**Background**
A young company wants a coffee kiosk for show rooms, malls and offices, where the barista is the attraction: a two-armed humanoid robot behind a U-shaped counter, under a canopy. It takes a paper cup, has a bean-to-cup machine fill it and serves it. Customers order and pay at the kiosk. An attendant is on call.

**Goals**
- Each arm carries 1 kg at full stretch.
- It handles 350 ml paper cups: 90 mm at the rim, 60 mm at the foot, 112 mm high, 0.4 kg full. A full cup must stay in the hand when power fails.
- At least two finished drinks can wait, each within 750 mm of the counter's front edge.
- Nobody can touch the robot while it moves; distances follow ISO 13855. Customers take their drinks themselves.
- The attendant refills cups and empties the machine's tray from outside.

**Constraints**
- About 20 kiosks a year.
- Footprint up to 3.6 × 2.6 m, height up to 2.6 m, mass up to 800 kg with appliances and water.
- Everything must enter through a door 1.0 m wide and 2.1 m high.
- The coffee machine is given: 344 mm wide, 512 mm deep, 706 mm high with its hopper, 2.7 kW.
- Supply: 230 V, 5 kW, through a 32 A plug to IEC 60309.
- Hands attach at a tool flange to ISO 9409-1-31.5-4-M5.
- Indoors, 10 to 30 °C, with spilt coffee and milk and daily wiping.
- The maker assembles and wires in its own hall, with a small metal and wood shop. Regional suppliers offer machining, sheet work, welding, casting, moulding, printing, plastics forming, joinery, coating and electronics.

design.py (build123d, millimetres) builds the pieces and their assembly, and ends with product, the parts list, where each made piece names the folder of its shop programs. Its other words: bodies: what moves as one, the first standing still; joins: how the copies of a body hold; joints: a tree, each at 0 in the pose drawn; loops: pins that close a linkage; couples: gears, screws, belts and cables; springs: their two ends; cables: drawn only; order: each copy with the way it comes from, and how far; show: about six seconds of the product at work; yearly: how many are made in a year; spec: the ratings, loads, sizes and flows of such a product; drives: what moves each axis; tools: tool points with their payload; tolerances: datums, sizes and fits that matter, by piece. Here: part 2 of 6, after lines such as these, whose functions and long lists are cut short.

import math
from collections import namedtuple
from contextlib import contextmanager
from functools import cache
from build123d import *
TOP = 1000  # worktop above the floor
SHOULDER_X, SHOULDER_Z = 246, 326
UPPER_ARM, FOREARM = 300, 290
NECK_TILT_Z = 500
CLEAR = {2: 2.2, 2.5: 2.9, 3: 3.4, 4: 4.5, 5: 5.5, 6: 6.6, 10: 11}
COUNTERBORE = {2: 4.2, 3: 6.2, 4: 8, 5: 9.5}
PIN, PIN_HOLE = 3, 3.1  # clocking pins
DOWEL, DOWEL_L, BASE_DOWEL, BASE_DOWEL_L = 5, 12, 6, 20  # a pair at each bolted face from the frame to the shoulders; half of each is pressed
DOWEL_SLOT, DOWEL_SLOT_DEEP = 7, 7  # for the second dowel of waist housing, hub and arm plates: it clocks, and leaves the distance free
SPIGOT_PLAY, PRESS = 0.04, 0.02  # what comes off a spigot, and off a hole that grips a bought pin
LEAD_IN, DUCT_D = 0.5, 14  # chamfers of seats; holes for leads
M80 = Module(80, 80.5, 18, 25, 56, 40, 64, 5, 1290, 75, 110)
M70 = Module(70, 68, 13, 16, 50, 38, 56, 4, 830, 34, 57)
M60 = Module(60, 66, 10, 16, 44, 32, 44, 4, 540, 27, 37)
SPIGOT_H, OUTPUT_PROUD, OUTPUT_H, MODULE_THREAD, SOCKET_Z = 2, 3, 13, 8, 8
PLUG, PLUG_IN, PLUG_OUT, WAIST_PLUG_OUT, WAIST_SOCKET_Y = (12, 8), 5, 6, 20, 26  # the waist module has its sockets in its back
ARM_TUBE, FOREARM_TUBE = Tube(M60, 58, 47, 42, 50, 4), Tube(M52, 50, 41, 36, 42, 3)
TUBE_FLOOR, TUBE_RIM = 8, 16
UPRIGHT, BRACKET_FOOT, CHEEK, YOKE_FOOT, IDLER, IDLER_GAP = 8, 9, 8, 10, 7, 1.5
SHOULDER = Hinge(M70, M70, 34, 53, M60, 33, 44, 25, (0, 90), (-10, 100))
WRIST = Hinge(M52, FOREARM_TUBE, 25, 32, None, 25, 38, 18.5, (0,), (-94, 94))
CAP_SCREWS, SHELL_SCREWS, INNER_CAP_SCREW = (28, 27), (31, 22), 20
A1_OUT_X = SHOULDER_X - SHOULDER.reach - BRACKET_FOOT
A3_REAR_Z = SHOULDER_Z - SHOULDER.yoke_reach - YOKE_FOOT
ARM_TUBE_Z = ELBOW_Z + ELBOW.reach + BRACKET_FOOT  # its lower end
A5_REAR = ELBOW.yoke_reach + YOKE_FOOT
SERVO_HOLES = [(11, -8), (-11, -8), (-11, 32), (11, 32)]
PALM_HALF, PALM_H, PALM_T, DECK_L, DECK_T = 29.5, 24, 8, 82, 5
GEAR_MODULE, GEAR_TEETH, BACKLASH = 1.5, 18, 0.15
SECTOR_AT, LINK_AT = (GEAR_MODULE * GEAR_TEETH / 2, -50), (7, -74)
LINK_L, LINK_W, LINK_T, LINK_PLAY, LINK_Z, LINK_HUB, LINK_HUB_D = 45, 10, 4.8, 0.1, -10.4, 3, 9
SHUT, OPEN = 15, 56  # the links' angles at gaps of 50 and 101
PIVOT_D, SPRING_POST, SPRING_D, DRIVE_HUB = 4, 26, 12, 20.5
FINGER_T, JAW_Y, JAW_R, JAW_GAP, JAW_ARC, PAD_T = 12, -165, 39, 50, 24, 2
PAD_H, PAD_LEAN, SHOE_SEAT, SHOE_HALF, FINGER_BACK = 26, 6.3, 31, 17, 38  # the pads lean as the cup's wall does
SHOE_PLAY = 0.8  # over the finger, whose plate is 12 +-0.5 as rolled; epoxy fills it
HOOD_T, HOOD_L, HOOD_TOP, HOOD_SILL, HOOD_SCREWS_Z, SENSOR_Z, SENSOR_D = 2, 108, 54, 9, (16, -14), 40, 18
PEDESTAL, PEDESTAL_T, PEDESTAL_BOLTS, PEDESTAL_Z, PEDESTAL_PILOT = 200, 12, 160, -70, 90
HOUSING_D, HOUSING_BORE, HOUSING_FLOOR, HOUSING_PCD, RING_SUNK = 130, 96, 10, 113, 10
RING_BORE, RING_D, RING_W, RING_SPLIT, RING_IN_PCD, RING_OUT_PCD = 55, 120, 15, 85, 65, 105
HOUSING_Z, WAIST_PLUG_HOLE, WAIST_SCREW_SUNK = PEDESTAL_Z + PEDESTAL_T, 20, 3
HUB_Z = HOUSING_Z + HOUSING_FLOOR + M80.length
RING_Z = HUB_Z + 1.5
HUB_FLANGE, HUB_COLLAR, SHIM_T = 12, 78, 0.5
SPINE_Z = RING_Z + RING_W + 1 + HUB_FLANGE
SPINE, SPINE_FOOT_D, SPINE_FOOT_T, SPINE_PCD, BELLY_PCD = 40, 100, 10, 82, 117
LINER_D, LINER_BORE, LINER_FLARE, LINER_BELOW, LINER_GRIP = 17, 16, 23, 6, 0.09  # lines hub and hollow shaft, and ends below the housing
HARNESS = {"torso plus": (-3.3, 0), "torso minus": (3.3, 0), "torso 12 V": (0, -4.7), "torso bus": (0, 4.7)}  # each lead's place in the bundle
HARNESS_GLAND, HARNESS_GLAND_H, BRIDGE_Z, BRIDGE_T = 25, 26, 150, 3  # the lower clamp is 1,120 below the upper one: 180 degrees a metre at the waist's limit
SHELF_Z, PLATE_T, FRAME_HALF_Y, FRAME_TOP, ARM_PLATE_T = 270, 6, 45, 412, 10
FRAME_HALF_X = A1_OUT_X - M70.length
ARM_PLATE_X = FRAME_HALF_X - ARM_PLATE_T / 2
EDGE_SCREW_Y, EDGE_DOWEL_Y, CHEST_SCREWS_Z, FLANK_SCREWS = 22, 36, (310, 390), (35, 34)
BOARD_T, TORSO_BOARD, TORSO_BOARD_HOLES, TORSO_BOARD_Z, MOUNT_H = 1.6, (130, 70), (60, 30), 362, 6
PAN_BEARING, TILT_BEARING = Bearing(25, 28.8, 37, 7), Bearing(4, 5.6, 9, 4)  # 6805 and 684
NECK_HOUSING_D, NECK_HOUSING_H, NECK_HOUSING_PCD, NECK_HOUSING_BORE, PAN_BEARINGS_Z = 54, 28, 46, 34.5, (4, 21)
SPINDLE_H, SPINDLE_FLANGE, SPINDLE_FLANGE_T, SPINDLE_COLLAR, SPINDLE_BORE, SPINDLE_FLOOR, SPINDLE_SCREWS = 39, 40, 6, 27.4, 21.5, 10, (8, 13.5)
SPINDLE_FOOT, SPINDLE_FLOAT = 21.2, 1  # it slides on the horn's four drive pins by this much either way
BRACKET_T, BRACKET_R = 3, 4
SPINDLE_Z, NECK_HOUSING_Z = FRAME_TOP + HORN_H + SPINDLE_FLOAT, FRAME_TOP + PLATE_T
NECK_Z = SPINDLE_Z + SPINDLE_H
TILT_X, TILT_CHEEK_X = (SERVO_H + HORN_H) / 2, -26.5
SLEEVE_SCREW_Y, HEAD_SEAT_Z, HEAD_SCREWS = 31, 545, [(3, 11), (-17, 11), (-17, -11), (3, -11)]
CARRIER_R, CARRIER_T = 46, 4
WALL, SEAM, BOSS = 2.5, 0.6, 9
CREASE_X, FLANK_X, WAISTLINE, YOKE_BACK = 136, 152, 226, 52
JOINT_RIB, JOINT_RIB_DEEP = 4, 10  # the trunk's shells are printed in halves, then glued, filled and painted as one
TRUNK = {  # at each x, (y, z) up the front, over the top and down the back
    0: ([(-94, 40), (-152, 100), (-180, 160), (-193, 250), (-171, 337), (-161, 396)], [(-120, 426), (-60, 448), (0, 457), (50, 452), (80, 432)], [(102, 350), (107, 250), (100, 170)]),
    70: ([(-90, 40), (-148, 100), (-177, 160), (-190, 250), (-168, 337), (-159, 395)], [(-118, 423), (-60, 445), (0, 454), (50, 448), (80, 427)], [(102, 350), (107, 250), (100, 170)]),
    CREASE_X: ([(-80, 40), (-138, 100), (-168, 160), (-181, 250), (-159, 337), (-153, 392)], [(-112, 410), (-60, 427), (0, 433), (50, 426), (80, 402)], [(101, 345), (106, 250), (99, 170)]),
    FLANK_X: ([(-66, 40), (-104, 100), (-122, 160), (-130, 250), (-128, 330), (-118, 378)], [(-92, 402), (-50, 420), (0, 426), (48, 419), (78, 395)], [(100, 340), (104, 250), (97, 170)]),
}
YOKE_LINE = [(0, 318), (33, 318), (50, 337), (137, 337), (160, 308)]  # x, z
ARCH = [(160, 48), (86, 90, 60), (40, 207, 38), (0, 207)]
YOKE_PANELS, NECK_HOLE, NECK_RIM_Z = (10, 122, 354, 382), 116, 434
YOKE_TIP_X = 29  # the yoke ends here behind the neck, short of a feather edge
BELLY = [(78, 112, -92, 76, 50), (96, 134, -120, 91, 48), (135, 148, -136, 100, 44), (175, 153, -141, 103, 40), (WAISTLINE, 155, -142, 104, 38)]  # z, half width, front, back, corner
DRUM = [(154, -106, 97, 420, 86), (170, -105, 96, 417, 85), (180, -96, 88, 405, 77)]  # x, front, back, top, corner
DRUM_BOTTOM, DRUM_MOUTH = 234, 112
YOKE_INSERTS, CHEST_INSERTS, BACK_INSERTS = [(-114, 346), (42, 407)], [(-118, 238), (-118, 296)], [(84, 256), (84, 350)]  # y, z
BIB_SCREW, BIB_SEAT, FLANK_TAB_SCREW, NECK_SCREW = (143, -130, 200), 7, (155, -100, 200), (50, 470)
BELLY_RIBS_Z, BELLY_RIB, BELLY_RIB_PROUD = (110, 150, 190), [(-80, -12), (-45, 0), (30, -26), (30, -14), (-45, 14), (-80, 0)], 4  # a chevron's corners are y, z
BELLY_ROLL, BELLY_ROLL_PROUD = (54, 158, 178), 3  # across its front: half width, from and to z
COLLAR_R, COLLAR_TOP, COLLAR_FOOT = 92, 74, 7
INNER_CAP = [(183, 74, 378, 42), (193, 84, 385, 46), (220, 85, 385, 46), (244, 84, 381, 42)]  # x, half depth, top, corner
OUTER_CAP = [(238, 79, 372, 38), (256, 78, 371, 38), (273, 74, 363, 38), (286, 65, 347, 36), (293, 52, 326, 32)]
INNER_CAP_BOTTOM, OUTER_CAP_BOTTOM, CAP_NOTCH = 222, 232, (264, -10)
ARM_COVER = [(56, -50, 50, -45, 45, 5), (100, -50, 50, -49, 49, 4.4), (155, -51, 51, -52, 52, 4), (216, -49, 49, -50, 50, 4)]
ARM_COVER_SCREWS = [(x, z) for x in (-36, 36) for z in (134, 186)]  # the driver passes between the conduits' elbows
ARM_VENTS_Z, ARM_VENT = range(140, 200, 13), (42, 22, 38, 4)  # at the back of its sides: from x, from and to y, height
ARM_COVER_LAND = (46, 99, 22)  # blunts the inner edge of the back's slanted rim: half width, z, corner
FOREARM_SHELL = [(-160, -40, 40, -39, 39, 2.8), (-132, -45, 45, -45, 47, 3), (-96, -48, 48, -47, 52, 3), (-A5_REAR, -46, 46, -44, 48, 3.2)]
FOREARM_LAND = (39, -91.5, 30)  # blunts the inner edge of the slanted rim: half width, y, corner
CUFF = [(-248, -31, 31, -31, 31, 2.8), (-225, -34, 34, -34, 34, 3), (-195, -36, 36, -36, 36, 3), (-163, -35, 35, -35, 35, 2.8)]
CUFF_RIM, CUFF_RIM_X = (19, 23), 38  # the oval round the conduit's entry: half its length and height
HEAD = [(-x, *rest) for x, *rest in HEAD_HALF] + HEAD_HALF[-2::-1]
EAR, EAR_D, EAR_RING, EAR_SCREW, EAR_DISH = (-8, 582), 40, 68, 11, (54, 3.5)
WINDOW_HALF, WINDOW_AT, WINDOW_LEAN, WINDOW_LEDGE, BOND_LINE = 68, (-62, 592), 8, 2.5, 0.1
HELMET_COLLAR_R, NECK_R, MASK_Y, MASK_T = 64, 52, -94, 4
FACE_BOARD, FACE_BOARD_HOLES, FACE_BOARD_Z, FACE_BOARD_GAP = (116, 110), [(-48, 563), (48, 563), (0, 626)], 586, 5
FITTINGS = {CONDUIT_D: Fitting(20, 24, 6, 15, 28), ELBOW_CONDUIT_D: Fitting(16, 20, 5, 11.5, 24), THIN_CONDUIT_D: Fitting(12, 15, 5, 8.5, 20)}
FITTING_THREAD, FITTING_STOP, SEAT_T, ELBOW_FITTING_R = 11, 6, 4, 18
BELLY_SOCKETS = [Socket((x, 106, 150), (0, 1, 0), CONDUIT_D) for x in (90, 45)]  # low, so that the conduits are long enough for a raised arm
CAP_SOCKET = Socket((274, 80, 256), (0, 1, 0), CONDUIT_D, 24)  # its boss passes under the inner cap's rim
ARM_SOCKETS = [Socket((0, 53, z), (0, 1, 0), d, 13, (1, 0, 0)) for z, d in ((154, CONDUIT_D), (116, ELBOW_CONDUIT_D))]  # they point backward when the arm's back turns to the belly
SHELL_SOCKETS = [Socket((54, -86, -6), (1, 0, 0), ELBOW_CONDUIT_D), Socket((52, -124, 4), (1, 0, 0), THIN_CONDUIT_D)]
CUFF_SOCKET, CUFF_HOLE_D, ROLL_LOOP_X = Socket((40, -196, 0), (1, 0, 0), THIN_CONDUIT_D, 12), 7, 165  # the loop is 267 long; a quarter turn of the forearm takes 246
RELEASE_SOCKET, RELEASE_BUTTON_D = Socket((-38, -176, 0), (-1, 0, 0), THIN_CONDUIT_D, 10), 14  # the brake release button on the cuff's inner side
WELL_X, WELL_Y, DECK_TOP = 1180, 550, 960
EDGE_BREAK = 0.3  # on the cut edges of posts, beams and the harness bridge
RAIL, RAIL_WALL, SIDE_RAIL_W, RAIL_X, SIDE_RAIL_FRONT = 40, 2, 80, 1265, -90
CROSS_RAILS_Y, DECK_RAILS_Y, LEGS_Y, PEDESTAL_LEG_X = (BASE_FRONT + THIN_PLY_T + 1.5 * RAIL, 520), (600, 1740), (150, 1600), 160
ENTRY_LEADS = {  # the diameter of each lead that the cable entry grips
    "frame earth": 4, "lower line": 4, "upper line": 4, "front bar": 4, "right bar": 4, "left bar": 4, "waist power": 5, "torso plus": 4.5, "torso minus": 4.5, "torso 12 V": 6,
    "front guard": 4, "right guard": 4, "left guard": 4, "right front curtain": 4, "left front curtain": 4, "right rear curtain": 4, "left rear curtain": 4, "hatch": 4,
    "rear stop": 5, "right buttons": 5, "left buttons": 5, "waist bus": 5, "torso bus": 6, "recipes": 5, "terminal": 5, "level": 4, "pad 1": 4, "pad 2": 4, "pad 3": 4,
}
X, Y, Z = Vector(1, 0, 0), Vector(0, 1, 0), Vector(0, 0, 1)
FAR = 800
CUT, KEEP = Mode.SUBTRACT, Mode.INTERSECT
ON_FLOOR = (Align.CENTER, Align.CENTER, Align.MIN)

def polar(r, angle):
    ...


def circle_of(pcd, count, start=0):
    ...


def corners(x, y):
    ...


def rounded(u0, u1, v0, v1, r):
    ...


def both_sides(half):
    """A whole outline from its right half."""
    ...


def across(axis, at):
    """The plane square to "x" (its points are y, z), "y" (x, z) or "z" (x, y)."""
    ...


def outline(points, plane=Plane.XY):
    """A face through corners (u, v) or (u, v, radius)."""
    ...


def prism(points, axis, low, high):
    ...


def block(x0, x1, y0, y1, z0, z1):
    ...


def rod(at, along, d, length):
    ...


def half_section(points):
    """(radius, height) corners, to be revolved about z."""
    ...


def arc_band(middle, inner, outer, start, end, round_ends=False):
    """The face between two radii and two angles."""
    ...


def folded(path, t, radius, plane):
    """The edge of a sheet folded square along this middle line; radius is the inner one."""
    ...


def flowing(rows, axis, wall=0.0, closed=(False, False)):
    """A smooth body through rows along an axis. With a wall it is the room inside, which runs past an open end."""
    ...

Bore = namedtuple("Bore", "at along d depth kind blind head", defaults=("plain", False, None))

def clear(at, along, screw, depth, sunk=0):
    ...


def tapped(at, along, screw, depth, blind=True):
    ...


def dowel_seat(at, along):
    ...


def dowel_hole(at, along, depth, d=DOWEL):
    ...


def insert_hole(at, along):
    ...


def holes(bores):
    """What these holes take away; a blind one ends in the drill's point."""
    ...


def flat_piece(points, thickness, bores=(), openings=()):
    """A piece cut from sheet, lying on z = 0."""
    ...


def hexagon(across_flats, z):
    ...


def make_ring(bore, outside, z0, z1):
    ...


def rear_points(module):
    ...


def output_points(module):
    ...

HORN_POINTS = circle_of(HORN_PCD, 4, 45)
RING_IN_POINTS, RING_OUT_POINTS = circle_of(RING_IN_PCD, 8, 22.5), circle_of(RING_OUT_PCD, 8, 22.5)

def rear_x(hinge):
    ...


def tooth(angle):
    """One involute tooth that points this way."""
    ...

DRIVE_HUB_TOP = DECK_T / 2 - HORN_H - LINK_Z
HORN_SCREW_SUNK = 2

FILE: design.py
def lever_holes(kind):
    """kind: "drive" or "idle" for the sectors, "link" for the parallel link."""
    bores = [Bore((0, -LINK_L, 0), Z, PIVOT_D, LINK_T, "ream")]
    if kind == "drive":
        bores += [clear((x, y, 0), Z, 2, DRIVE_HUB_TOP, HORN_SCREW_SUNK) for x, y in HORN_POINTS]
    else:
        bores += [Bore((0, 0, 0), Z, PIVOT_D, LINK_T + LINK_HUB, "ream")]
    return bores + ([] if kind == "link" else [tapped((0, -SPRING_POST, 0), Z, 3, LINK_T, False)])


def make_lever(kind):
    with BuildPart() as lever:
        with BuildSketch():
            with Locations((0, -LINK_L / 2)):
                SlotCenterToCenter(LINK_L, LINK_W, rotation=90)
        extrude(amount=LINK_T)
        if kind != "link":
            step = 360 / GEAR_TEETH
            angles = [180 - SHUT + k * step for k in range(-3, 2)] if kind == "drive" else [SHUT + (k + 0.5) * step for k in range(-2, 4)]
            Cylinder(GEAR_MODULE * (GEAR_TEETH / 2 - 1.25), LINK_T, align=ON_FLOOR)
            extrude([tooth(angle) for angle in angles], LINK_T, dir=Z)
        Cylinder(*((DRIVE_HUB / 2, DRIVE_HUB_TOP) if kind == "drive" else (LINK_HUB_D / 2, LINK_T + LINK_HUB)), align=ON_FLOOR)
        add(holes(lever_holes(kind)), mode=CUT)
    return lever.part


def swung(pivot, length):
    """Where a point of a shut link lies."""
    dx, dy = polar(length, SHUT - 90)
    return pivot[0] + dx, pivot[1] + dy


KNUCKLES = [swung(SECTOR_AT, LINK_L), swung(LINK_AT, LINK_L)]
PAD_PLACE = Pos(JAW_GAP / 2, 0, 0) * Rot(0, PAD_LEAN, 0) * Pos(-JAW_R, 0, -PAD_H / 2)  # in its shoe
FINGER_HOLES = [tapped((x, y, 0), Z, 3, FINGER_T, False) for x, y in KNUCKLES]


def make_finger():
    (x0, y0), (x1, y1), heel, tip = *KNUCKLES, JAW_Y + SHOE_HALF + 0.2, JAW_Y - SHOE_HALF
    with BuildPart() as finger:
        extrude(outline([(x0 - 5, y0 + 5.5, 4), (x1 - 6, y1 - 2, 6), (21, -136, 6), (25, heel, 1), (SHOE_SEAT, heel), (SHOE_SEAT, tip), (FINGER_BACK, tip, 4), (FINGER_BACK, heel + 4, 30),
                         (x0 + 5.5, y0 + 5.5, 4)]), FINGER_T, dir=Z)
        add(holes(FINGER_HOLES), mode=CUT)
    return finger.part


def make_jaw_shoe():
    """Straddles the finger's tip, and holds the pad at the slope of the cup."""
    high, slot = PAD_H / 2 + 0.5, (FINGER_T + SHOE_PLAY) / 2
    half = [(JAW_GAP / 2 - 4, high), (SHOE_SEAT, high), (SHOE_SEAT + 4, slot + 2.5), (SHOE_SEAT + 4, slot), (SHOE_SEAT, slot)]
    with BuildPart() as shoe:
        add(prism([*half, *((x, -z) for x, z in reversed(half))], "y", -SHOE_HALF, SHOE_HALF))
        add(PAD_PLACE * rod((0, 0, -PAD_H), Z, 2 * (JAW_R + PAD_T), 3 * PAD_H), mode=CUT)
    return shoe.part


def make_finger_pad():
    with BuildPart() as pad:
        extrude(arc_band((0, 0), JAW_R, JAW_R + PAD_T, -JAW_ARC, JAW_ARC), PAD_H, dir=Z)
    return pad.part


def hood_path(side):
    x, y = side * (PALM_HALF + HOOD_T / 2), HOOD_T * (1 - side / 2) - HOOD_L
    return [(x, 0), (x, y), (side * (HOOD_T + 0.5 - PALM_HALF), y)]


def make_hood(side):
    """Half of the gripper's open frame. The halves overlap in front, where the cup sensor's nut clamps them."""
    with BuildPart() as hood:
        extrude(folded(hood_path(side), HOOD_T, HOOD_T, across("z", -PALM_H)), PALM_H + HOOD_TOP, dir=Z)
        cheek = [(0, -22, 2), (0, 36, 2), (-58, 40), (-70, HOOD_TOP, 4), (-HOOD_L - 1, HOOD_TOP), (-HOOD_L - 1, HOOD_SILL), (-56, HOOD_SILL, 4), (-42, -22, 4)]
        add(prism(cheek, "x", -FAR, FAR), mode=KEEP)
        add([prism(rounded(y - 6, y, low, high, 2.5), "x", -FAR, FAR) for y, low, high in ((-16, -12, 28), (-30, -12, 28), (-72, 17, 44), (-86, 17, 44))], mode=CUT)
        add([prism(rounded(-17, 17, 13, 26, 2), "y", -HOOD_L, 2 * HOOD_T - HOOD_L), rod((0, -HOOD_L, SENSOR_Z), Y, SENSOR_D + 0.4, 2 * HOOD_T)], mode=CUT)
        add([rod((-FAR, -PALM_T / 2, z), X, CLEAR[3], 2 * FAR) for z in HOOD_SCREWS_Z], mode=CUT)
    return hood.part


def make_barrel_sensor(length):
    """M18 x 1 barrel with a collar at z = 0 and its window toward +z."""
    with BuildPart() as sensor:
        revolve(half_section([(0, -length), (SENSOR_D / 2, -length), (SENSOR_D / 2, 0), (11, 0), (11, 1.5), (8, 2), (8, 1.2), (0, 1.2)]))
    return sensor.part


SPRING_HALF, SPRING_Y = swung(SECTOR_AT, SPRING_POST)
SPRING_L = 2 * SPRING_HALF + PIVOT_D  # inside its hooks, which bear on the posts' far sides

# ================================================================ waist and torso frame
HOUSING_H = RING_Z + RING_SUNK - HOUSING_Z
HOUSING_POINTS, HOUSING_DOWELS, BASE_DOWELS = circle_of(HOUSING_PCD, 4, 45), circle_of(HOUSING_PCD, 2), circle_of(PEDESTAL_BOLTS, 2, 90)
PEDESTAL_HOLES = [clear((x, y, 0), Z, 10, PEDESTAL_T) for x, y in corners(PEDESTAL_BOLTS / 2, PEDESTAL_BOLTS / 2)] + [clear((x, y, 0), Z, 6, PEDESTAL_T) for x, y in HOUSING_POINTS]
PEDESTAL_HOLES += [dowel_hole((*HOUSING_DOWELS[0], 0), Z, PEDESTAL_T)] + [Bore((x, y, 0), Z, BASE_DOWEL - PRESS, PEDESTAL_T, "ream") for x, y in BASE_DOWELS]
HOUSING_HOLES = [tapped((x, y, 0), Z, 6, 15) for x, y in HOUSING_POINTS] + [clear((x, y, -SPIGOT_H), Z, 5, HOUSING_FLOOR + SPIGOT_H, WAIST_SCREW_SUNK) for x, y in rear_points(M80)]
HOUSING_HOLES += [tapped((x, y, HOUSING_H - RING_SUNK), -Z, 5, 12) for x, y in RING_OUT_POINTS] + [dowel_seat((x, y, 0), Z) for x, y in HOUSING_DOWELS]
HOUSING_HOLES += [Bore((M80.rear_pcd / 2, 0, -SPIGOT_H), Z, PIN_HOLE, HOUSING_FLOOR + SPIGOT_H), *(Bore((0, side * WAIST_SOCKET_Y, -SPIGOT_H), Z, WAIST_PLUG_HOLE, HOUSING_FLOOR + SPIGOT_H) for side in (1, -1))]
HOUSING_SPIGOT = PEDESTAL_PILOT + 6


def dowel_slot(pair, z):
    """For the second dowel of a pair; it points at the first."""
    (x0, y0), (x1, y1) = pair
    with BuildSketch(across("z", z)) as slot:
        with Locations((x1, y1)):
            SlotOverall(DOWEL_SLOT, DOWEL + PRESS, rotation=math.degrees(math.atan2(y0 - y1, x0 - x1)))
    return slot.sketch.face()


def make_pedestal_plate():
    half = PEDESTAL / 2
    with BuildPart() as plate:
        add(flat_piece(rounded(-half, half, -half, half, 12), PEDESTAL_T, [*PEDESTAL_HOLES, Bore((0, 0, 0), Z, HOUSING_SPIGOT + 0.4, PEDESTAL_T)]))
        extrude(dowel_slot(HOUSING_DOWELS, PEDESTAL_T), DOWEL_SLOT_DEEP, dir=-Z, mode=CUT)
    return plate.part


def make_waist_housing():
    """Holds the waist module on its floor, and the crossed roller ring in a 120 H7 seat. The module is plugged in from below, through the floor."""
    r, spigot, pilot, seat = HOUSING_D / 2, HOUSING_SPIGOT / 2, M80.spigot / 2, HOUSING_H - RING_SUNK
    with BuildPart() as housing:
        revolve(half_section([(pilot, -SPIGOT_H), (spigot - LEAD_IN, -SPIGOT_H), (spigot, LEAD_IN - SPIGOT_H), (spigot, 0), (r - LEAD_IN, 0), (r, LEAD_IN), (r, HOUSING_H - LEAD_IN), (r - LEAD_IN, HOUSING_H),
                              (RING_D / 2 + LEAD_IN, HOUSING_H), (RING_D / 2, HOUSING_H - LEAD_IN), (RING_D / 2, seat), (HOUSING_BORE / 2, seat), (HOUSING_BORE / 2, HOUSING_FLOOR),
                              (pilot + LEAD_IN, HOUSING_FLOOR), (pilot, HOUSING_FLOOR - LEAD_IN)]))
        add(holes(HOUSING_HOLES), mode=CUT)
    return housing.part


HUB_H, HUB_SHOULDER, HUB_JOURNAL = SPINE_Z - HUB_Z, RING_Z + RING_W + SHIM_T - HUB_Z, RING_BORE - 0.01
SPINE_POINTS, SPINE_DOWELS, BELLY_POINTS = circle_of(SPINE_PCD, 4, 45), circle_of(SPINE_PCD, 2), circle_of(BELLY_PCD, 4, 45)
HUB_HOLES = [clear((x, y, HUB_H), -Z, 5, HUB_H, HUB_H - 13) for x, y in output_points(M80)] + [clear((x, y, HUB_H), -Z, 5, HUB_FLANGE + 1, 5.4) for x, y in RING_IN_POINTS]
HUB_HOLES += [tapped((x, y, HUB_H), -Z, 6, HUB_FLANGE + 1, False) for x, y in SPINE_POINTS] + [tapped((x, y, HUB_H), -Z, 4, HUB_FLANGE, False) for x, y in BELLY_POINTS]
HUB_HOLES += [*(dowel_seat((x, y, HUB_H), -Z) for x, y in SPINE_DOWELS), Bore((M80.out_pcd / 2, 0, 0), Z, PIN_HOLE, 5, blind=True)]


def make_waist_hub():
    r, journal, pilot, under = HOUSING_D / 2, HUB_JOURNAL / 2, M80.spigot / 2, HUB_H - HUB_FLANGE
    with BuildPart() as hub:
        revolve(half_section([(pilot + LEAD_IN, 0), (journal - LEAD_IN, 0), (journal, LEAD_IN), (journal, HUB_SHOULDER), (HUB_COLLAR / 2, HUB_SHOULDER), (HUB_COLLAR / 2, under), (r - LEAD_IN, under),
                              (r, under + LEAD_IN), (r, HUB_H - LEAD_IN), (r - LEAD_IN, HUB_H), (pilot, HUB_H), (pilot, HUB_H + SPIGOT_H - LEAD_IN), (pilot - LEAD_IN, HUB_H + SPIGOT_H),
                              (LINER_D / 2, HUB_H + SPIGOT_H), (LINER_D / 2, SPIGOT_H + 1), (pilot, SPIGOT_H + 1), (pilot, LEAD_IN)]))
        add(holes(HUB_HOLES), mode=CUT)
    return hub.part


LINER_L = SPINE_Z + SPIGOT_H - HOUSING_Z + LINER_BELOW


def make_waist_liner():
    """Hangs by its flare in the hub, and keeps the harness off the metal."""
    r, bore, flare = (LINER_D + LINER_GRIP) / 2, LINER_BORE / 2, LINER_FLARE / 2
    with BuildPart() as liner:
        revolve(half_section([(bore, -LINER_L), (r, -LINER_L), (r, 0), (flare, 0), (flare, r - bore), (bore, r - bore, 1)]))
    return liner.part


def make_harness_gland():
    """Its rubber insert grips each lead of the harness in a hole of its own."""
    thread = HARNESS_GLAND / 2
    with BuildPart() as gland:
        revolve(half_section([(0, -9), (thread, -9), (thread, 8), (15.5, 8), (15.5, HARNESS_GLAND_H - 5), (11, HARNESS_GLAND_H), (0, HARNESS_GLAND_H)]))
        extrude(hexagon(30, 0), 5, dir=Z)
        add([rod((*at, -9), Z, ENTRY_LEADS[lead], FAR) for lead, at in HARNESS.items()], mode=CUT)
    return gland.part


def make_harness_bridge(edge_break=EDGE_BREAK):
    """Welded between the pedestal's four legs; it carries the lower clamp."""
    x, y = PEDESTAL_LEG_X + RAIL / 2, (PEDESTAL_BOLTS - RAIL) / 2
    with BuildPart() as bridge:
        add(flat_piece(rounded(-x, x, -y, y, 4), BRIDGE_T, [Bore((0, 0, 0), Z, HARNESS_GLAND + 0.2, BRIDGE_T)]))
        if edge_break:
            chamfer([edge for face in bridge.faces().filter_by(Axis.Z) for edge in face.outer_wire().edges()], edge_break)
    return bridge.part


def make_waist_shim():
    """Picked for thickness, so that the hub lies on the ring and on the module's output at once."""
    with BuildPart() as shim:
        add(make_ring(RING_BORE + 0.5, HUB_COLLAR, 0, SHIM_T))
        add(holes(clear((x, y, 0), Z, 5, SHIM_T) for x, y in RING_IN_POINTS), mode=CUT)
    return shim.part


SPINE_FOOT_HOLES = [clear((x, y, 0), Z, 6, SPINE_FOOT_T) for x, y in SPINE_POINTS] + [dowel_hole((*SPINE_DOWELS[0], 0), Z, SPINE_FOOT_T)]
SPINE_L = SHELF_Z - SPINE_Z - SPINE_FOOT_T
EDGE_POINTS = corners(ARM_PLATE_X, EDGE_SCREW_Y)
FRAME_PLAN = rounded(-FRAME_HALF_X, FRAME_HALF_X, -FRAME_HALF_Y, FRAME_HALF_Y, 2)


def make_spine_foot():
    with BuildPart() as foot:
        Cylinder(SPINE_FOOT_D / 2, SPINE_FOOT_T, align=ON_FLOOR)
        add(holes([*SPINE_FOOT_HOLES, Bore((0, 0, 0), Z, M80.spigot + 0.3, SPINE_FOOT_T)]), mode=CUT)
        extrude(dowel_slot(SPINE_DOWELS, 0), DOWEL_SLOT_DEEP, dir=Z, mode=CUT)
    return foot.part


def make_box_tube(width, height, wall, length, bores=(), edge_break=0):
    """Steel box section along x from 0, with corners of twice the wall."""
    with BuildPart() as tube:
        with BuildSketch(Plane.YZ):
            RectangleRounded(width, height, 2 * wall)
            RectangleRounded(width - 2 * wall, height - 2 * wall, wall, mode=CUT)
        extrude(amount=length)
        if edge_break:
            chamfer(tube.faces().filter_by(Axis.X).edges(), edge_break)
        if bores:
            add(holes(bores), mode=CUT)
        mouths = [edge for edge in tube.edges().filter_by(GeomType.CIRCLE) if any(bore.head and edge.arc_center == Vector(bore.at) for bore in bores)]
        if edge_break and mouths:
            chamfer(mouths, edge_break)  # where a fitter reaches in for the bolts
    return tube.part


EDGE_HOLES = [clear((x, y, 0), Z, 5, PLATE_T) for x, y in EDGE_POINTS]
SHELF_DOWELS = [((x, -EDGE_DOWEL_Y), (x, EDGE_DOWEL_Y)) for x in (ARM_PLATE_X, -ARM_PLATE_X)]
SHELF_HOLES = EDGE_HOLES + [dowel_hole((*pair[0], 0), Z, PLATE_T) for pair in SHELF_DOWELS] + [tapped((0, 0, PLATE_T), -Z, HARNESS_GLAND, PLATE_T, False)]


def make_spine_shelf():
    access = [Bore((x, y, 0), Z, 11, PLATE_T) for x, y in SPINE_POINTS]  # for the key of the foot's screws
    windows = [rounded(side * 68 - 20, side * 68 + 20, -26, 26, 10) for side in (1, -1)]
    with BuildPart() as shelf:
        add(flat_piece(FRAME_PLAN, PLATE_T, [*SHELF_HOLES, *access], windows))
        for pair in SHELF_DOWELS:
            extrude(dowel_slot(pair, PLATE_T), PLATE_T, dir=-Z, mode=CUT)
    return shelf.part


# The arm plate lies flat: x runs fore and aft, y up from the shoulder axis.
ARM_PLATE_Y = (SHELF_Z + PLATE_T - SHOULDER_Z, FRAME_TOP - SHOULDER_Z)
ARM_PLATE_HOLES = [clear((x, y, 0), Z, 4, ARM_PLATE_T) for x, y in rear_points(M70)] + [tapped((x, y, 0), Z, 4, ARM_PLATE_T, False) for x, y in corners(*FLANK_SCREWS)]
ARM_PLATE_HOLES += [Bore((0, 0, 0), Z, M70.spigot, ARM_PLATE_T, "ream"), Bore((-M70.rear_pcd / 2, 0, 0), Z, PIN_HOLE, ARM_PLATE_T)]
ARM_PLATE_HOLES += [tapped((x, y, ARM_PLATE_T / 2), way, 5, 12) for x in (-EDGE_SCREW_Y, EDGE_SCREW_Y) for y, way in zip(ARM_PLATE_Y, (Y, -Y))]
ARM_PLATE_HOLES += [tapped((-FRAME_HALF_Y, z - SHOULDER_Z, ARM_PLATE_T / 2), X, 5, 12) for z in CHEST_SCREWS_Z]
ARM_PLATE_HOLES += [dowel_seat((x, ARM_PLATE_Y[0], ARM_PLATE_T / 2), Y) for x in (-EDGE_DOWEL_Y, EDGE_DOWEL_Y)]


def make_arm_plate():
    return flat_piece(rounded(-FRAME_HALF_Y, FRAME_HALF_Y, *ARM_PLATE_Y, 2), ARM_PLATE_T, ARM_PLATE_HOLES, [rounded(-14, 14, 44, 68, 8)])


BOARD_POINTS = corners(*TORSO_BOARD_HOLES)
CHEST_POINTS = [(x, z) for x in (-ARM_PLATE_X, ARM_PLATE_X) for z in CHEST_SCREWS_Z]
CHEST_PLATE_HOLES = [clear((x, z, 0), Z, 5, PLATE_T) for x, z in CHEST_POINTS] + [tapped((x, TORSO_BOARD_Z + y, 0), Z, 3, PLATE_T, False) for x, y in BOARD_POINTS]


def make_chest_plate():
    half = FRAME_HALF_X + 5
    windows = [rounded(-50, 50, 292, 324, 10), *(rounded(x - 11, x + 11, 320, 385, 10) for x in (-86, 86))]
    return flat_piece(rounded(-half, half, SHELF_Z + PLATE_T + 4, FRAME_TOP - 4, 6), PLATE_T, CHEST_PLATE_HOLES, windows)


NECK_HOUSING_POINTS = circle_of(NECK_HOUSING_PCD, 3, 30)
NECK_PLATE_HOLES = EDGE_HOLES + [clear((x, y, 0), Z, 2.5, PLATE_T) for x, y in SERVO_HOLES] + [clear((x, y, 0), Z, 3, PLATE_T) for x, y in NECK_HOUSING_POINTS]


def make_neck_plate():
    """The pan servo hangs under it."""
    return flat_piece(FRAME_PLAN, PLATE_T, [*NECK_PLATE_HOLES, Bore((0, 0, 0), Z, SPINDLE_FOOT + 0.8, PLATE_T)], [rounded(x - 29, x + 29, -28, 28, 10) for x in (-63, 63)])


NECK_HOUSING_HOLES = [tapped((x, y, 0), Z, 3, 8) for x, y in NECK_HOUSING_POINTS]


def make_neck_housing():
    """Two 37 H7 seats for 6805 bearings, which take the head's weight and moments off the pan servo."""
    r, seat, bore, top = NECK_HOUSING_D / 2, PAN_BEARING.d / 2, NECK_HOUSING_BORE / 2, NECK_HOUSING_H
    low, high = PAN_BEARINGS_Z[0] + PAN_BEARING.w, PAN_BEARINGS_Z[1]
    with BuildPart() as housing:
        revolve(half_section([(seat + LEAD_IN, 0), (r, 0), (r, top - LEAD_IN), (r - LEAD_IN, top), (seat + LEAD_IN, top), (seat, top - LEAD_IN), (seat, high), (bore, high), (bore, low), (seat, low), (seat, LEAD_IN)]))
        add(holes(NECK_HOUSING_HOLES), mode=CUT)
    return housing.part


SPINDLE_JOURNAL, SPINDLE_SEATS = PAN_BEARING.bore + 0.01, [NECK_HOUSING_Z - SPINDLE_Z + z for z in (PAN_BEARINGS_Z[0], NECK_HOUSING_H)]
SPINDLE_HOLES = [Bore((x, y, 0), Z, PIN_HOLE, SPINDLE_FLOOR) for x, y in HORN_POINTS] + [tapped((x, y, SPINDLE_H), -Z, 3, SPINDLE_FLANGE_T, False) for x, y in corners(*SPINDLE_SCREWS)]


def make_neck_spindle():
    """Carries the neck bracket. Its bearings alone locate it; the pan servo's horn turns it by four pins, and takes no thrust."""
    foot, journal, collar, r, bore = SPINDLE_FOOT / 2, SPINDLE_JOURNAL / 2, SPINDLE_COLLAR / 2, SPINDLE_FLANGE / 2, SPINDLE_BORE / 2
    (low, high), under = SPINDLE_SEATS, SPINDLE_H - SPINDLE_FLANGE_T
    with BuildPart() as spindle:
        revolve(half_section([(0, 0), (foot - LEAD_IN, 0), (foot, LEAD_IN), (foot, low - LEAD_IN), (journal - LEAD_IN, low - LEAD_IN), (journal, low), (journal, high), (collar, high), (collar, under),
                              (r - LEAD_IN, under), (r, under + LEAD_IN), (r, SPINDLE_H), (bore, SPINDLE_H), (bore, SPINDLE_FLOOR), (0, SPINDLE_FLOOR)]))
        add(holes(SPINDLE_HOLES), mode=CUT)
    return spindle.part


def make_board_mount():
    x, y = TORSO_BOARD_HOLES
    with BuildPart() as mount:
        with BuildSketch():
            RectangleRounded(2 * x + 8, 2 * y + 8, 4)
            RectangleRounded(2 * x - 8, 2 * y - 8, 4, mode=CUT)
        extrude(amount=2)
        with Locations(BOARD_POINTS):
            Cylinder(3.5, MOUNT_H, align=ON_FLOOR)
            Cylinder(CLEAR[3] / 2, MOUNT_H, align=ON_FLOOR, mode=CUT)
    return mount.part


TORSO_BOARD_OUTLINE = [(x / 2, y / 2) for x, y in corners(*TORSO_BOARD)]
FACE_BOARD_OUTLINE = both_sides([(0, -FACE_BOARD[1] / 2), (34, -FACE_BOARD[1] / 2), (FACE_BOARD[0] / 2, -28), (FACE_BOARD[0] / 2, 42), (42, FACE_BOARD[1] / 2), (0, FACE_BOARD[1] / 2)])
FACE_BOARD_POINTS = [(x, z - FACE_BOARD_Z) for x, z in FACE_BOARD_HOLES]


def make_board(points, screws):
    return flat_piece(points, BOARD_T, [Bore((x, y, 0), Z, 3.2, BOARD_T) for x, y in screws])

NECK_PATH = [(16, BRACKET_T / 2), (-TILT_X - BRACKET_T / 2, BRACKET_T / 2), (-TILT_X - BRACKET_T / 2, NECK_TILT_Z - NECK_Z + 14)]
NECK_BRACKET_HOLES = [clear((x, y, 0), Z, 3, BRACKET_T) for x, y in corners(*SPINDLE_SCREWS)] + [tapped((0, y, 0), Z, 3, BRACKET_T, False) for y in (-SLEEVE_SCREW_Y, SLEEVE_SCREW_Y)]
NECK_BRACKET_HOLES += [clear((-TILT_X - BRACKET_T, y, NECK_TILT_Z - NECK_Z - z), X, 2.5, BRACKET_T) for y, z in SERVO_HOLES]
NECK_BRACKET_HOLES += [tapped((-TILT_X - BRACKET_T, 0, NECK_TILT_Z - NECK_Z), X, 3, BRACKET_T, False)]
HEAD_PATH_TOP = HEAD_SEAT_Z - NECK_TILT_Z - BRACKET_T / 2
HEAD_PATH = [(TILT_CHEEK_X, -13), (TILT_CHEEK_X, HEAD_PATH_TOP), (TILT_X + BRACKET_T / 2, HEAD_PATH_TOP), (TILT_X + BRACKET_T / 2, -13)]
HEAD_BRACKET_HOLES = [clear((TILT_X + BRACKET_T, y, z), -X, 2, BRACKET_T) for y, z in HORN_POINTS] + [tapped((x, y, HEAD_SEAT_Z - NECK_TILT_Z), -Z, 3, BRACKET_T, False) for x, y in HEAD_SCREWS]
HEAD_BRACKET_HOLES += [Bore((TILT_CHEEK_X - BRACKET_T / 2, 0, 0), X, TILT_BEARING.d - 0.01, BRACKET_T, "ream")]  # seat 9 N7


def make_neck_bracket():
    """On the spindle; holds the tilt servo by its back, and the tilt bearing's axle."""
    top = NECK_PATH[-1][1]
    with BuildPart() as bracket:
        extrude(folded(NECK_PATH, BRACKET_T, BRACKET_R, Plane.XZ), 37, both=True)
        add(prism(both_sides([(0, -1), (37, -1), (37, 12), (17, 26), (17, top, 4), (0, top)]), "x", -FAR, FAR), mode=KEEP)
        add(holes(NECK_BRACKET_HOLES), mode=CUT)
    return bracket.part


def make_head_bracket():
    """A fork, with one cheek on the tilt servo's horn and the other on a 684 bearing."""
    with BuildPart() as bracket:
        extrude(folded(HEAD_PATH, BRACKET_T, BRACKET_R, Plane.XZ), 17, both=True)
        add(prism(rounded(-17, 17, HEAD_PATH[-1][1], FAR, 12), "x", -FAR, FAR), mode=KEEP)
        add(holes(HEAD_BRACKET_HOLES), mode=CUT)
    return bracket.part


# ================================================================ skin
def socket(sizes):
    """The boss for a conduit fitting, and what is cut from it: the hole for the thread, and behind it a pocket that holds the lock nut."""
    fitting, length, seat = FITTINGS[sizes.d], sizes.length, Plane(sizes.at, x_dir=Z, z_dir=-Vector(sizes.along))
    boss = rod((0, 0, 0), Z, round(1.16 * fitting.nut) + 2 * WALL, length)
    return seat * boss, [seat * rod((0, 0, 0), Z, fitting.thread + 0.4, SEAT_T), seat * Solid.extrude(hexagon(fitting.nut + 0.3, SEAT_T), Z * length)]


def trunk_ring(x, runs):
    front, top, back = [[Vector(x, *p) for p in run] for run in runs]
    spline = lambda points: Edge.make_spline(points, parameters=list(range(len(points))))
    return Wire([spline(front), spline([front[-1], *top]), spline([top[-1], *back]), Edge.make_line(back[-1], front[0])])


def inset(runs, wall, front_wall):
    """The same ring, moved inward."""
    points = [Vector(*p) for run in runs for p in run]
    moved = []
    for k, point in enumerate(points):
        normals = [(b - a).normalized().cross(Z) for a, b in ((points[max(k - 1, 0)], point), (point, points[min(k + 1, len(points) - 1)])) if a != b]
        mitre = (normals[0] + normals[-1]) / (1 + normals[0].dot(normals[-1]))
        moved.append(tuple(point + mitre * wall + X * (front_wall - wall) * (k < len(runs[0])))[:2])
    front, top = len(runs[0]), len(runs[0]) + len(runs[1])
    return moved[:front], moved[front:top], moved[top:]


@cache
def trunk(wall=0.0):
    """The body of yoke, chest and back, with a facet down each side; with a wall, the room inside it."""
    rings = dict(TRUNK)
    if wall:
        rings = {x - wall * (x == CREASE_X) + (x == FLANK_X): inset(runs, wall, 4 * wall if x == FLANK_X else wall) for x, runs in TRUNK.items()}
    middle, side, crease, flank = rings
    body = Solid.make_loft([trunk_ring(x, rings[abs(x)]) for x in (-crease, -side, middle, side, crease)])
    return body.fuse(*(Solid.make_loft([trunk_ring(way * x, rings[x]) for x in (crease, flank)], True) for way in (1, -1)))


def trunk_room(inserts, *more):
    """The room inside a shell's left half, less the rib along its glued joint and a lug for each insert."""
    kept = [block(-FAR, JOINT_RIB, -FAR, FAR, 0, FAR).cut(Solid.extrude(Face(trunk_ring(-1, inset(TRUNK[0], JOINT_RIB_DEEP, JOINT_RIB_DEEP))), X * (JOINT_RIB + 2)))]
    for y, z in inserts:
        reach = Vector(0, y, z) + (Y * math.copysign(1, y) if z < 380 else Z) * 70
        kept.append(prism(rounded(min(y, reach.Y) - BOSS / 2, max(y, reach.Y) + BOSS / 2, min(z, reach.Z) - BOSS / 2, max(z, reach.Z) + BOSS / 2, 3), "x", FLANK_X - 11, FLANK_X + 5))
    mouth = Solid.extrude(Face(trunk_ring(FLANK_X - 3, inset(TRUNK[FLANK_X], 4, 7))), X * 5)  # blunts the facet's inner edge
    return trunk(3).fuse(mouth).cut(*kept, *more)


def trunk_inserts(points):
    return [insert_hole((FLANK_X, y, z), -X) for y, z in points]


@cache
def make_left_yoke():
    """The white shell over the shoulders, with a sunken panel and a tab that dips into the chest."""
    x0, x1, z0, z1 = YOKE_PANELS

    def floor(grow, y):
        plane = Plane(((x0 + x1) / 2, y, (z0 + z1) / 2), z_dir=(0.07, -1, 0.14), x_dir=(1, 0.07, 0))
        wide, high = (x1 - x0) / 2 + grow, (z1 - z0) / 2 + grow
        return outline(rounded(-wide, wide, -high, high, 5 + grow), plane)

    panel = Solid.make_loft([floor(-3, -155).outer_wire(), floor(7, -173).outer_wire()], True)
    with BuildPart() as yoke:
        add(trunk())
        add(prism([(x, z + SEAM) for x, z in YOKE_LINE] + [(160, FAR), (0, FAR)], "y", -FAR, FAR), mode=KEEP)
        add([block(-FAR, FAR, YOKE_BACK, FAR, 0, FAR), block(-FAR, FAR, 0, FAR, 0, 390)], mode=CUT)
        add(trunk_room(YOKE_INSERTS, Solid.extrude(floor(6, -152.5), -Y * 22), rod((0, 0, NECK_RIM_Z), Z, NECK_HOLE + 8, 40)), mode=CUT)
        add([panel, rod((0, 0, NECK_RIM_Z), Z, NECK_HOLE, 40), block(0, YOKE_TIP_X, 0, FAR, NECK_RIM_Z, FAR)], mode=CUT)
        add(holes(trunk_inserts(YOKE_INSERTS)), mode=CUT)
    return yoke.part


@cache
def make_left_chest():
    x, y, z = BIB_SCREW
    with BuildPart() as chest:
        add(trunk())
        add(prism(YOKE_LINE + ARCH, "y", -FAR, -70), mode=KEEP)
        add(trunk_room(CHEST_INSERTS, rod((x, y, z), -Y, BOSS + 2, 60)), mode=CUT)
        add(holes([*trunk_inserts(CHEST_INSERTS), clear((x, y - 60, z), Y, 3, 60, 60 - BIB_SEAT)]), mode=CUT)
        add(block(x, FAR, -FAR, y - BIB_SEAT, z - COUNTERBORE[3] / 2, z + COUNTERBORE[3] / 2), mode=CUT)  # opens the counterbore to the facet
    return chest.part


@cache
def make_left_back():
    with BuildPart() as cover:
        add(trunk())
        add(block(0, FAR, YOKE_BACK + SEAM, FAR, WAISTLINE + SEAM, FAR), mode=KEEP)
        add([trunk_room(BACK_INSERTS), rod((0, 0, NECK_RIM_Z), Z, NECK_HOLE, 40)], mode=CUT)
        add([prism(rounded(12, 100, z, z + 5, 2), "y", 80, FAR) for z in range(260, 350, 14)], mode=CUT)  # vents
        add(holes(trunk_inserts(BACK_INSERTS)), mode=CUT)
    return cover.part


def arch_body(rows, bottom, wall=0.0, facets=0):
    """A body along x through arches (x, front, back, top, corner); the last steps may be facets."""
    arches = [outline([(front + wall, bottom), (back - wall, bottom), (back - wall, top - wall, r - wall), (front + wall, top - wall, r - wall)], across("x", x)).outer_wire() for x, front, back, top, r in rows]
    body = Solid.make_loft(arches[:len(rows) - facets])
    return body.fuse(Solid.make_loft(arches[-1 - facets:], True)) if facets else body


FLANK_T, FLANK_FLOOR = 3, 4
FLANK_POINTS = [(y, SHOULDER_Z + z) for y, z in corners(*FLANK_SCREWS)]
SHELL_POINTS = YOKE_INSERTS + CHEST_INSERTS + BACK_INSERTS


@cache
def make_left_flank():
    """The black side of the torso with its shoulder drum. It stands on the arm plate, and holds yoke, chest and back."""
    face = FLANK_X + FLANK_T
    room = [(face, *DRUM[0][1:]), (DRUM[1][0] - 1, *DRUM[1][1:]), (DRUM[2][0] - WALL, *DRUM[2][1:])]
    with BuildPart() as flank:
        extrude(Face(trunk_ring(FLANK_X, TRUNK[FLANK_X])), FLANK_T, dir=X)
        add(block(0, FAR, -FAR, FAR, 0, WAISTLINE + SEAM), mode=CUT)
        add(arch_body(DRUM, DRUM_BOTTOM))
        add(arch_body(room, DRUM_BOTTOM + WALL, WALL), mode=CUT)
        add([rod((FRAME_HALF_X, y, z), X, 13, FLANK_X - FRAME_HALF_X) for y, z in FLANK_POINTS])
        add([rod((FLANK_X, 0, SHOULDER_Z), X, M70.d + 6, FLANK_T), rod((face, 0, SHOULDER_Z), X, DRUM_MOUTH, 40)], mode=CUT)
        add(holes(clear((face, y, z), -X, 4, face - FRAME_HALF_X, face - FRAME_HALF_X - FLANK_FLOOR) for y, z in FLANK_POINTS), mode=CUT)
        add(holes(Bore((face + 40, y, z), -X, CLEAR[3], 40 + FLANK_T, head=(7, 40)) for y, z in SHELL_POINTS), mode=CUT)
    return flank.part


def make_flank_tab():
    """Steadies the belly; it is printed apart from the flank and glued on"""
    _, y, z = FLANK_TAB_SCREW
    return flat_piece([(y - 6, z - 7, 5), (y + 6, z - 7, 5), (y + 14, DRUM_BOTTOM), (y - 5, DRUM_BOTTOM)], FLANK_T, [clear((y, z, 0), Z, 3, FLANK_T)])


def belly_body(wall=0.0):
    rows = [(z + wall * (k == 0) + bool(wall) * (k == len(BELLY) - 1), *rest) for k, (z, *rest) in enumerate(BELLY)]
    thick = [wall * (1.2 if k < 2 else 1) for k in range(len(rows))]
    return Solid.make_loft([outline([(t - half, front + t, r - t), (half - t, front + t, r - t), (half - t, back - t, 0.7 * r - t), (t - half, back - t, 0.7 * r - t)], across("z", z)).outer_wire()
                            for (z, half, front, back, r), t in zip(rows, thick)])


@cache
def make_left_belly():
    """The black lower torso, with three ribs down its side and a roll across its front; its skirt is screwed to the waist hub."""
    x, y, z = BIB_SCREW
    r, floor, sockets = HOUSING_D / 2, BELLY[0][0], [socket(sizes) for sizes in BELLY_SOCKETS]
    (half, low, high), front = BELLY_ROLL, BELLY[3][2]
    with BuildPart() as belly:
        add(belly_body())
        add([Pos(BELLY_RIB_PROUD, 0, 0) * belly_body() & prism([(u, level + v, 1) for u, v in BELLY_RIB], "x", 100, FAR) for level in BELLY_RIBS_Z])
        add(prism([(front + 4, low - 4), (front - BELLY_ROLL_PROUD, low + 6, 6), (front - BELLY_ROLL_PROUD, high - 4, 6), (front + 2, high + 2)], "x", -half, half) & prism(rounded(-half, half, low - 4, high + 2, 10), "y", -FAR, 0))
        add([rod((x, y, z), Y, BOSS + 1, 22), rod(FLANK_TAB_SCREW, -X, BOSS, 9), *(boss for boss, _ in sockets)])
        add(belly_body(WALL).cut(rod((x, y - 5, z), Y, BOSS + 3, 16), rod(FLANK_TAB_SCREW, -X, BOSS + 1, 10)), mode=CUT)
        add([bore for _, bores in sockets for bore in bores], mode=CUT)
        add(rod((0, 0, SPINE_Z), Z, 2 * (r + WALL), floor - SPINE_Z))
        add([rod((0, 0, SPINE_Z + 4), Z, 2 * r, 30), rod((0, 0, SPINE_Z), Z, SPINE_FOOT_D + 2, 4)], mode=CUT)
        add(holes([*(clear((u, v, SPINE_Z), Z, 4, 4) for u, v in BELLY_POINTS), insert_hole((x, y, z), Y), insert_hole(FLANK_TAB_SCREW, -X)]), mode=CUT)
        add([block(x - 8, x + 8, y - 30, y, z - 7, z + 7), block(-FAR, 0, -FAR, FAR, 0, FAR)], mode=CUT)
    return belly.part


def make_waist_collar():
    """Bonded to the deck round the pedestal; it keeps spills out."""
    r, top, mouth, foot = COLLAR_R, COLLAR_TOP + TOP - DECK_TOP, HOUSING_D / 2 + WALL + 2, COLLAR_R + COLLAR_FOOT
    with BuildPart() as collar:
        revolve(half_section([(r - WALL, 0), (foot, 0), (foot, 4), (r, 4, 2), (r, top, 10), (mouth, top), (mouth, top - WALL), (r - WALL, top - WALL, 10 - WALL)]))
    return collar.part


def cap_rows(rows):
    return [(x, -half, half, top, r) for x, half, top, r in rows]


INNER_CAP_SEAT = (A1_OUT_X + BRACKET_FOOT / 2, SHOULDER_Z + SHOULDER.half)


def make_inner_cap():
    """A hood over the shoulder bracket; the outer cap slides under it as the arm spreads."""
    x, z = INNER_CAP_SEAT
    rows = cap_rows(INNER_CAP)
    room = [(rows[0][0] + WALL, *rows[0][1:]), (rows[1][0] + 1, *rows[1][1:]), rows[2], (rows[3][0] + 1, *rows[3][1:])]
    with BuildPart() as cap:
        add(arch_body(rows, INNER_CAP_BOTTOM))
        add(arch_body(room, INNER_CAP_BOTTOM - 1, WALL).cut(block(0, x + 6, -FAR, FAR, z - 16, FAR)), mode=CUT)  # leaves a saddle on the bracket
        add(prism([(-56, 200), (56, 200), (56, z, 14), (-56, z, 14)], "x", 170, 200), mode=CUT)
        add(holes(clear((x, y, z + 40), -Z, 3, 40, 36) for y in (-INNER_CAP_SCREW, INNER_CAP_SCREW)), mode=CUT)
    return cap.part


CAP_TAB = 5
CAP_POINTS = [(SHOULDER_X + CAP_SCREWS[1], y) for y in (-CAP_SCREWS[0], CAP_SCREWS[0])]


@cache
def make_left_cap():
    """The outer shoulder cap, with two facets round its flat side. Its tab lies under the yoke; a notch in its top passes the spread module's lead, and a slit the bracket's upright."""
    rows = cap_rows(OUTER_CAP)
    room = [(rows[0][0] - 1, *rows[0][1:]), rows[1], (rows[2][0] - 1, *rows[2][1:]), (rows[3][0] - 1.8, *rows[3][1:]), (rows[4][0] - WALL, *rows[4][1:])]
    tab = block(CAP_POINTS[0][0] - 6, FAR, -36, 36, A3_REAR_Z - CAP_TAB, A3_REAR_Z)
    tab = tab.cut(rod((SHOULDER_X, 0, 0), Z, M60.d + 3, FAR), block(0, SHOULDER_X + M60.d / 2 + PLUG_OUT + 1, -8, 12, 0, FAR))  # round the twist module and its plug
    boss, bores = socket(CAP_SOCKET)
    upright = -rear_x(SHOULDER)
    with BuildPart() as cap:
        add(arch_body(rows, OUTER_CAP_BOTTOM, facets=2))
        add(boss)
        add(arch_body(room, OUTER_CAP_BOTTOM - 1, WALL, 2).cut(tab), mode=CUT)
        add(bores, mode=CUT)
        add(prism([(230, 354), (279, 340), (295, 340), (295, FAR), (230, FAR)], "y", upright - 1, upright + UPRIGHT + 1), mode=CUT)
        add(prism(rounded(230, CAP_NOTCH[0], CAP_NOTCH[1], upright + 4, 4), "z", SHOULDER_Z, FAR), mode=CUT)
        add(holes(clear((x, y, A3_REAR_Z), -Z, 3, CAP_TAB) for x, y in CAP_POINTS), mode=CUT)
    return cap.part


ARM_COVER_SCREW_Z = {-1: ARM_TUBE_Z + TUBE_RIM / 2, 1: A3_REAR_Z - M60.length - TUBE_FLOOR / 2}  # into the tube, from the front and from the back


@cache
def arm_cover():
    """Both halves of the upper arm's cover, about the arm's axis. The scoop in front makes room for the forearm."""
    scoop = lambda back, half: prism([(-70, 116 + back), (back - 47, 110 + back), (back - 36, 76), (back - 36, 40), (-70, 40)], "x", -half, half)
    flange_z = A3_REAR_Z - M60.length - TUBE_FLOOR
    saddles = [block(-FAR, FAR, -FAR, FAR, z, z + WALL).cut(rod((0, 0, 0), Z, ARM_TUBE.outside + 0.4, FAR), block(-12, 12, 0, FAR, 0, FAR)) for z in (flange_z + 2,)]
    bosses = [rod((x, -FAR, z), Y, BOSS + 1, 2 * FAR) for x, z in ARM_COVER_SCREWS]
    bosses += [rod((0, way * ARM_TUBE.outside / 2, z), Y * way, BOSS + 2, 40) for way, z in ARM_COVER_SCREW_Z.items()]
    sockets = [socket(sizes) for sizes in ARM_SOCKETS]
    with BuildPart() as cover:
        add(flowing(ARM_COVER, "z"))
        add([boss for boss, _ in sockets])
        add(scoop(0, 30), mode=CUT)
        add(flowing(ARM_COVER, "z", WALL).cut(scoop(WALL, 30 + WALL), *saddles, *bosses), mode=CUT)
        add([bore for _, bores in sockets for bore in bores], mode=CUT)
        add(prism([(-70, 109), (-37, 71), (-22, 54), (-4, 54), (50, 101), (70, 101), (70, 0), (-70, 0)], "x", -FAR, FAR), mode=CUT)
        add(prism([(-70, 72), (0, 72), (0, 0), (-70, 0)], "x", -46.5, 46.5), mode=CUT)
    return cover.part


def make_arm_cover_front():
    with BuildPart() as cover:
        add(arm_cover())
        add(block(-FAR, FAR, 0, FAR, 0, FAR), mode=CUT)
        add(holes([insert_hole((x, 0, z), -Y) for x, z in ARM_COVER_SCREWS] + [clear((0, -ARM_TUBE.outside / 2 - 30, ARM_COVER_SCREW_Z[-1]), Y, 3, 30, 24)]), mode=CUT)
    return cover.part


def make_arm_cover_back():
    (x, y0, y1, high), (half, land, corner) = ARM_VENT, ARM_COVER_LAND
    with BuildPart() as cover:
        add(arm_cover())
        add(block(-FAR, FAR, -FAR, 0, 0, FAR), mode=CUT)
        add(prism(rounded(-half, half, 0, land, corner), "y", 0, FAR), mode=CUT)
        add([prism(rounded(y0, y1, z, z + high, high / 2 - 0.1), "x", *span) for z in ARM_VENTS_Z for span in ((x, FAR), (-FAR, -x))], mode=CUT)
        add(holes([clear((x, 60, z), -Y, 3, 60, 55) for x, z in ARM_COVER_SCREWS] + [clear((0, ARM_TUBE.outside / 2 + 30, ARM_COVER_SCREW_Z[1]), -Y, 3, 30, 24)]), mode=CUT)
    return cover.part


@cache
def make_left_forearm_shell():
    """About the elbow's axis; it is screwed to the elbow yoke and covers the roll module."""
    lugs = [block(x - 4.5 * side, side * FAR, -A5_REAR - 11, 0, z - 4.5, z + 4.5) for x, z in corners(*SHELL_SCREWS) for side in (math.copysign(1, x),)]
    sockets, (half, land, corner) = [socket(sizes) for sizes in SHELL_SOCKETS], FOREARM_LAND
    with BuildPart() as shell:
        add(flowing(FOREARM_SHELL, "y"))
        add([boss for boss, _ in sockets])
        add(flowing(FOREARM_SHELL, "y", WALL).cut(*lugs), mode=CUT)
        add([bore for _, bores in sockets for bore in bores], mode=CUT)
        add(prism([(0, 0), polar(200, 151), (0, 200)], "x", -FAR, FAR), mode=CUT)
        add(prism(rounded(-half, half, land, 0, corner), "z", SHELL_SCREWS[1] + BOSS, FAR), mode=CUT)
        add(prism([(-24, -170), (24, -170), (24, -128, 20), (-24, -128, 20)], "z", 20, FAR), mode=CUT)
        add([prism(rounded(-22, 22, y - 4, y, 1.9), "z", 30, FAR) for y in (-102, -112)], mode=CUT)  # vents
        add(holes(insert_hole((x, -A5_REAR, z), -Y) for x, z in corners(*SHELL_SCREWS)), mode=CUT)
    return shell.part


CUFF_SCREW_Y = -(FOREARM - WRIST.reach - BRACKET_FOOT - TUBE_RIM / 2)
CUFF_SEAT = FOREARM_TUBE.outside / 2 + 0.1


def make_cuff():
    sockets = [socket(CUFF_SOCKET), socket(RELEASE_SOCKET)]
    seat = block(-FAR, FAR, CUFF_SCREW_Y - 20, CUFF_SCREW_Y + 6, -FAR, FAR).cut(rod((0, 0, 0), -Y, 2 * CUFF_SEAT, FAR))
    with BuildPart() as cuff:
        add(flowing(CUFF, "y"))
        add([boss for boss, _ in sockets])
        with BuildSketch(across("x", CUFF_RIM_X)):
            with Locations(CUFF_SOCKET.at[1:]):
                Ellipse(*CUFF_RIM)
                Ellipse(*(half - WALL for half in CUFF_RIM), mode=CUT)
        extrude(amount=-8)
        add(flowing(CUFF, "y", WALL).cut(seat), mode=CUT)
        add([*(bore for _, bores in sockets for bore in bores), rod(CUFF_SOCKET.at, -X, CUFF_HOLE_D, FAR)], mode=CUT)
        add(holes(clear((0, CUFF_SCREW_Y, side * (CUFF_SEAT + 15)), -Z * side, 3, 16, 11) for side in (1, -1)), mode=CUT)
    return cuff.part


CARRIER_Z, CARRIER_FACE = NECK_Z + BRACKET_T, CARRIER_R - 0.5


def make_sleeve_carrier():
    """A ring on the neck bracket, with a post for each of the sleeve's screws"""
    seat, top, (_, z) = CARRIER_Z, CARRIER_Z + CARRIER_T, NECK_SCREW
    with BuildPart() as carrier:
        add(make_ring(2 * (CARRIER_R - WALL), 2 * CARRIER_R, seat, top))
        add([block(-5, 5, side * (SLEEVE_SCREW_Y - 5), side * CARRIER_FACE, seat, top) for side in (1, -1)])
        add([block(side * (CARRIER_FACE - BOSS), side * CARRIER_FACE, -5, 5, seat, z + 5) for side in (1, -1)])
        add(holes(bore for side in (1, -1) for bore in (clear((0, side * SLEEVE_SCREW_Y, seat), Z, 3, CARRIER_T), insert_hole((side * CARRIER_FACE, 0, z), -X * side))), mode=CUT)
    return carrier.part


def make_neck_sleeve():
    """Turns with the pan bracket; its top is a ball about the tilt axis."""
    top, (x, z) = NECK_TILT_Z + 20, NECK_SCREW
    with BuildPart() as sleeve:
        revolve(half_section([(NECK_R - 3, 445), (NECK_R + 1.5, NECK_TILT_Z + 3, 50), (NECK_R - 4, top), (NECK_R - 4 - WALL, top), (NECK_R + 1.5 - WALL, NECK_TILT_Z + 3, 50 - WALL), (NECK_R - 3 - WALL, 445)]))
        add([rod((side * CARRIER_FACE, 0, z), X * side, BOSS + 1, x - CARRIER_FACE) for side in (1, -1)])
        add(holes(clear((side * (x + 3), 0, z), -X * side, 3, x + 3 - CARRIER_FACE, 3) for side in (1, -1)), mode=CUT)
    return sleeve.part


@cache
def head(wall=0.0):
    return flowing(HEAD, "x", wall, (True, True))


WINDOW_PLANE = Plane((0, *WINDOW_AT), x_dir=X, z_dir=(0, *polar(1, 180 - WINDOW_LEAN)))
EAR_FLOOR, EAR_SEAT, EAR_T = 99, 95, 4
EAR_POINTS = [(EAR[0], EAR[1] + z) for z in (-EAR_SCREW, EAR_SCREW)]
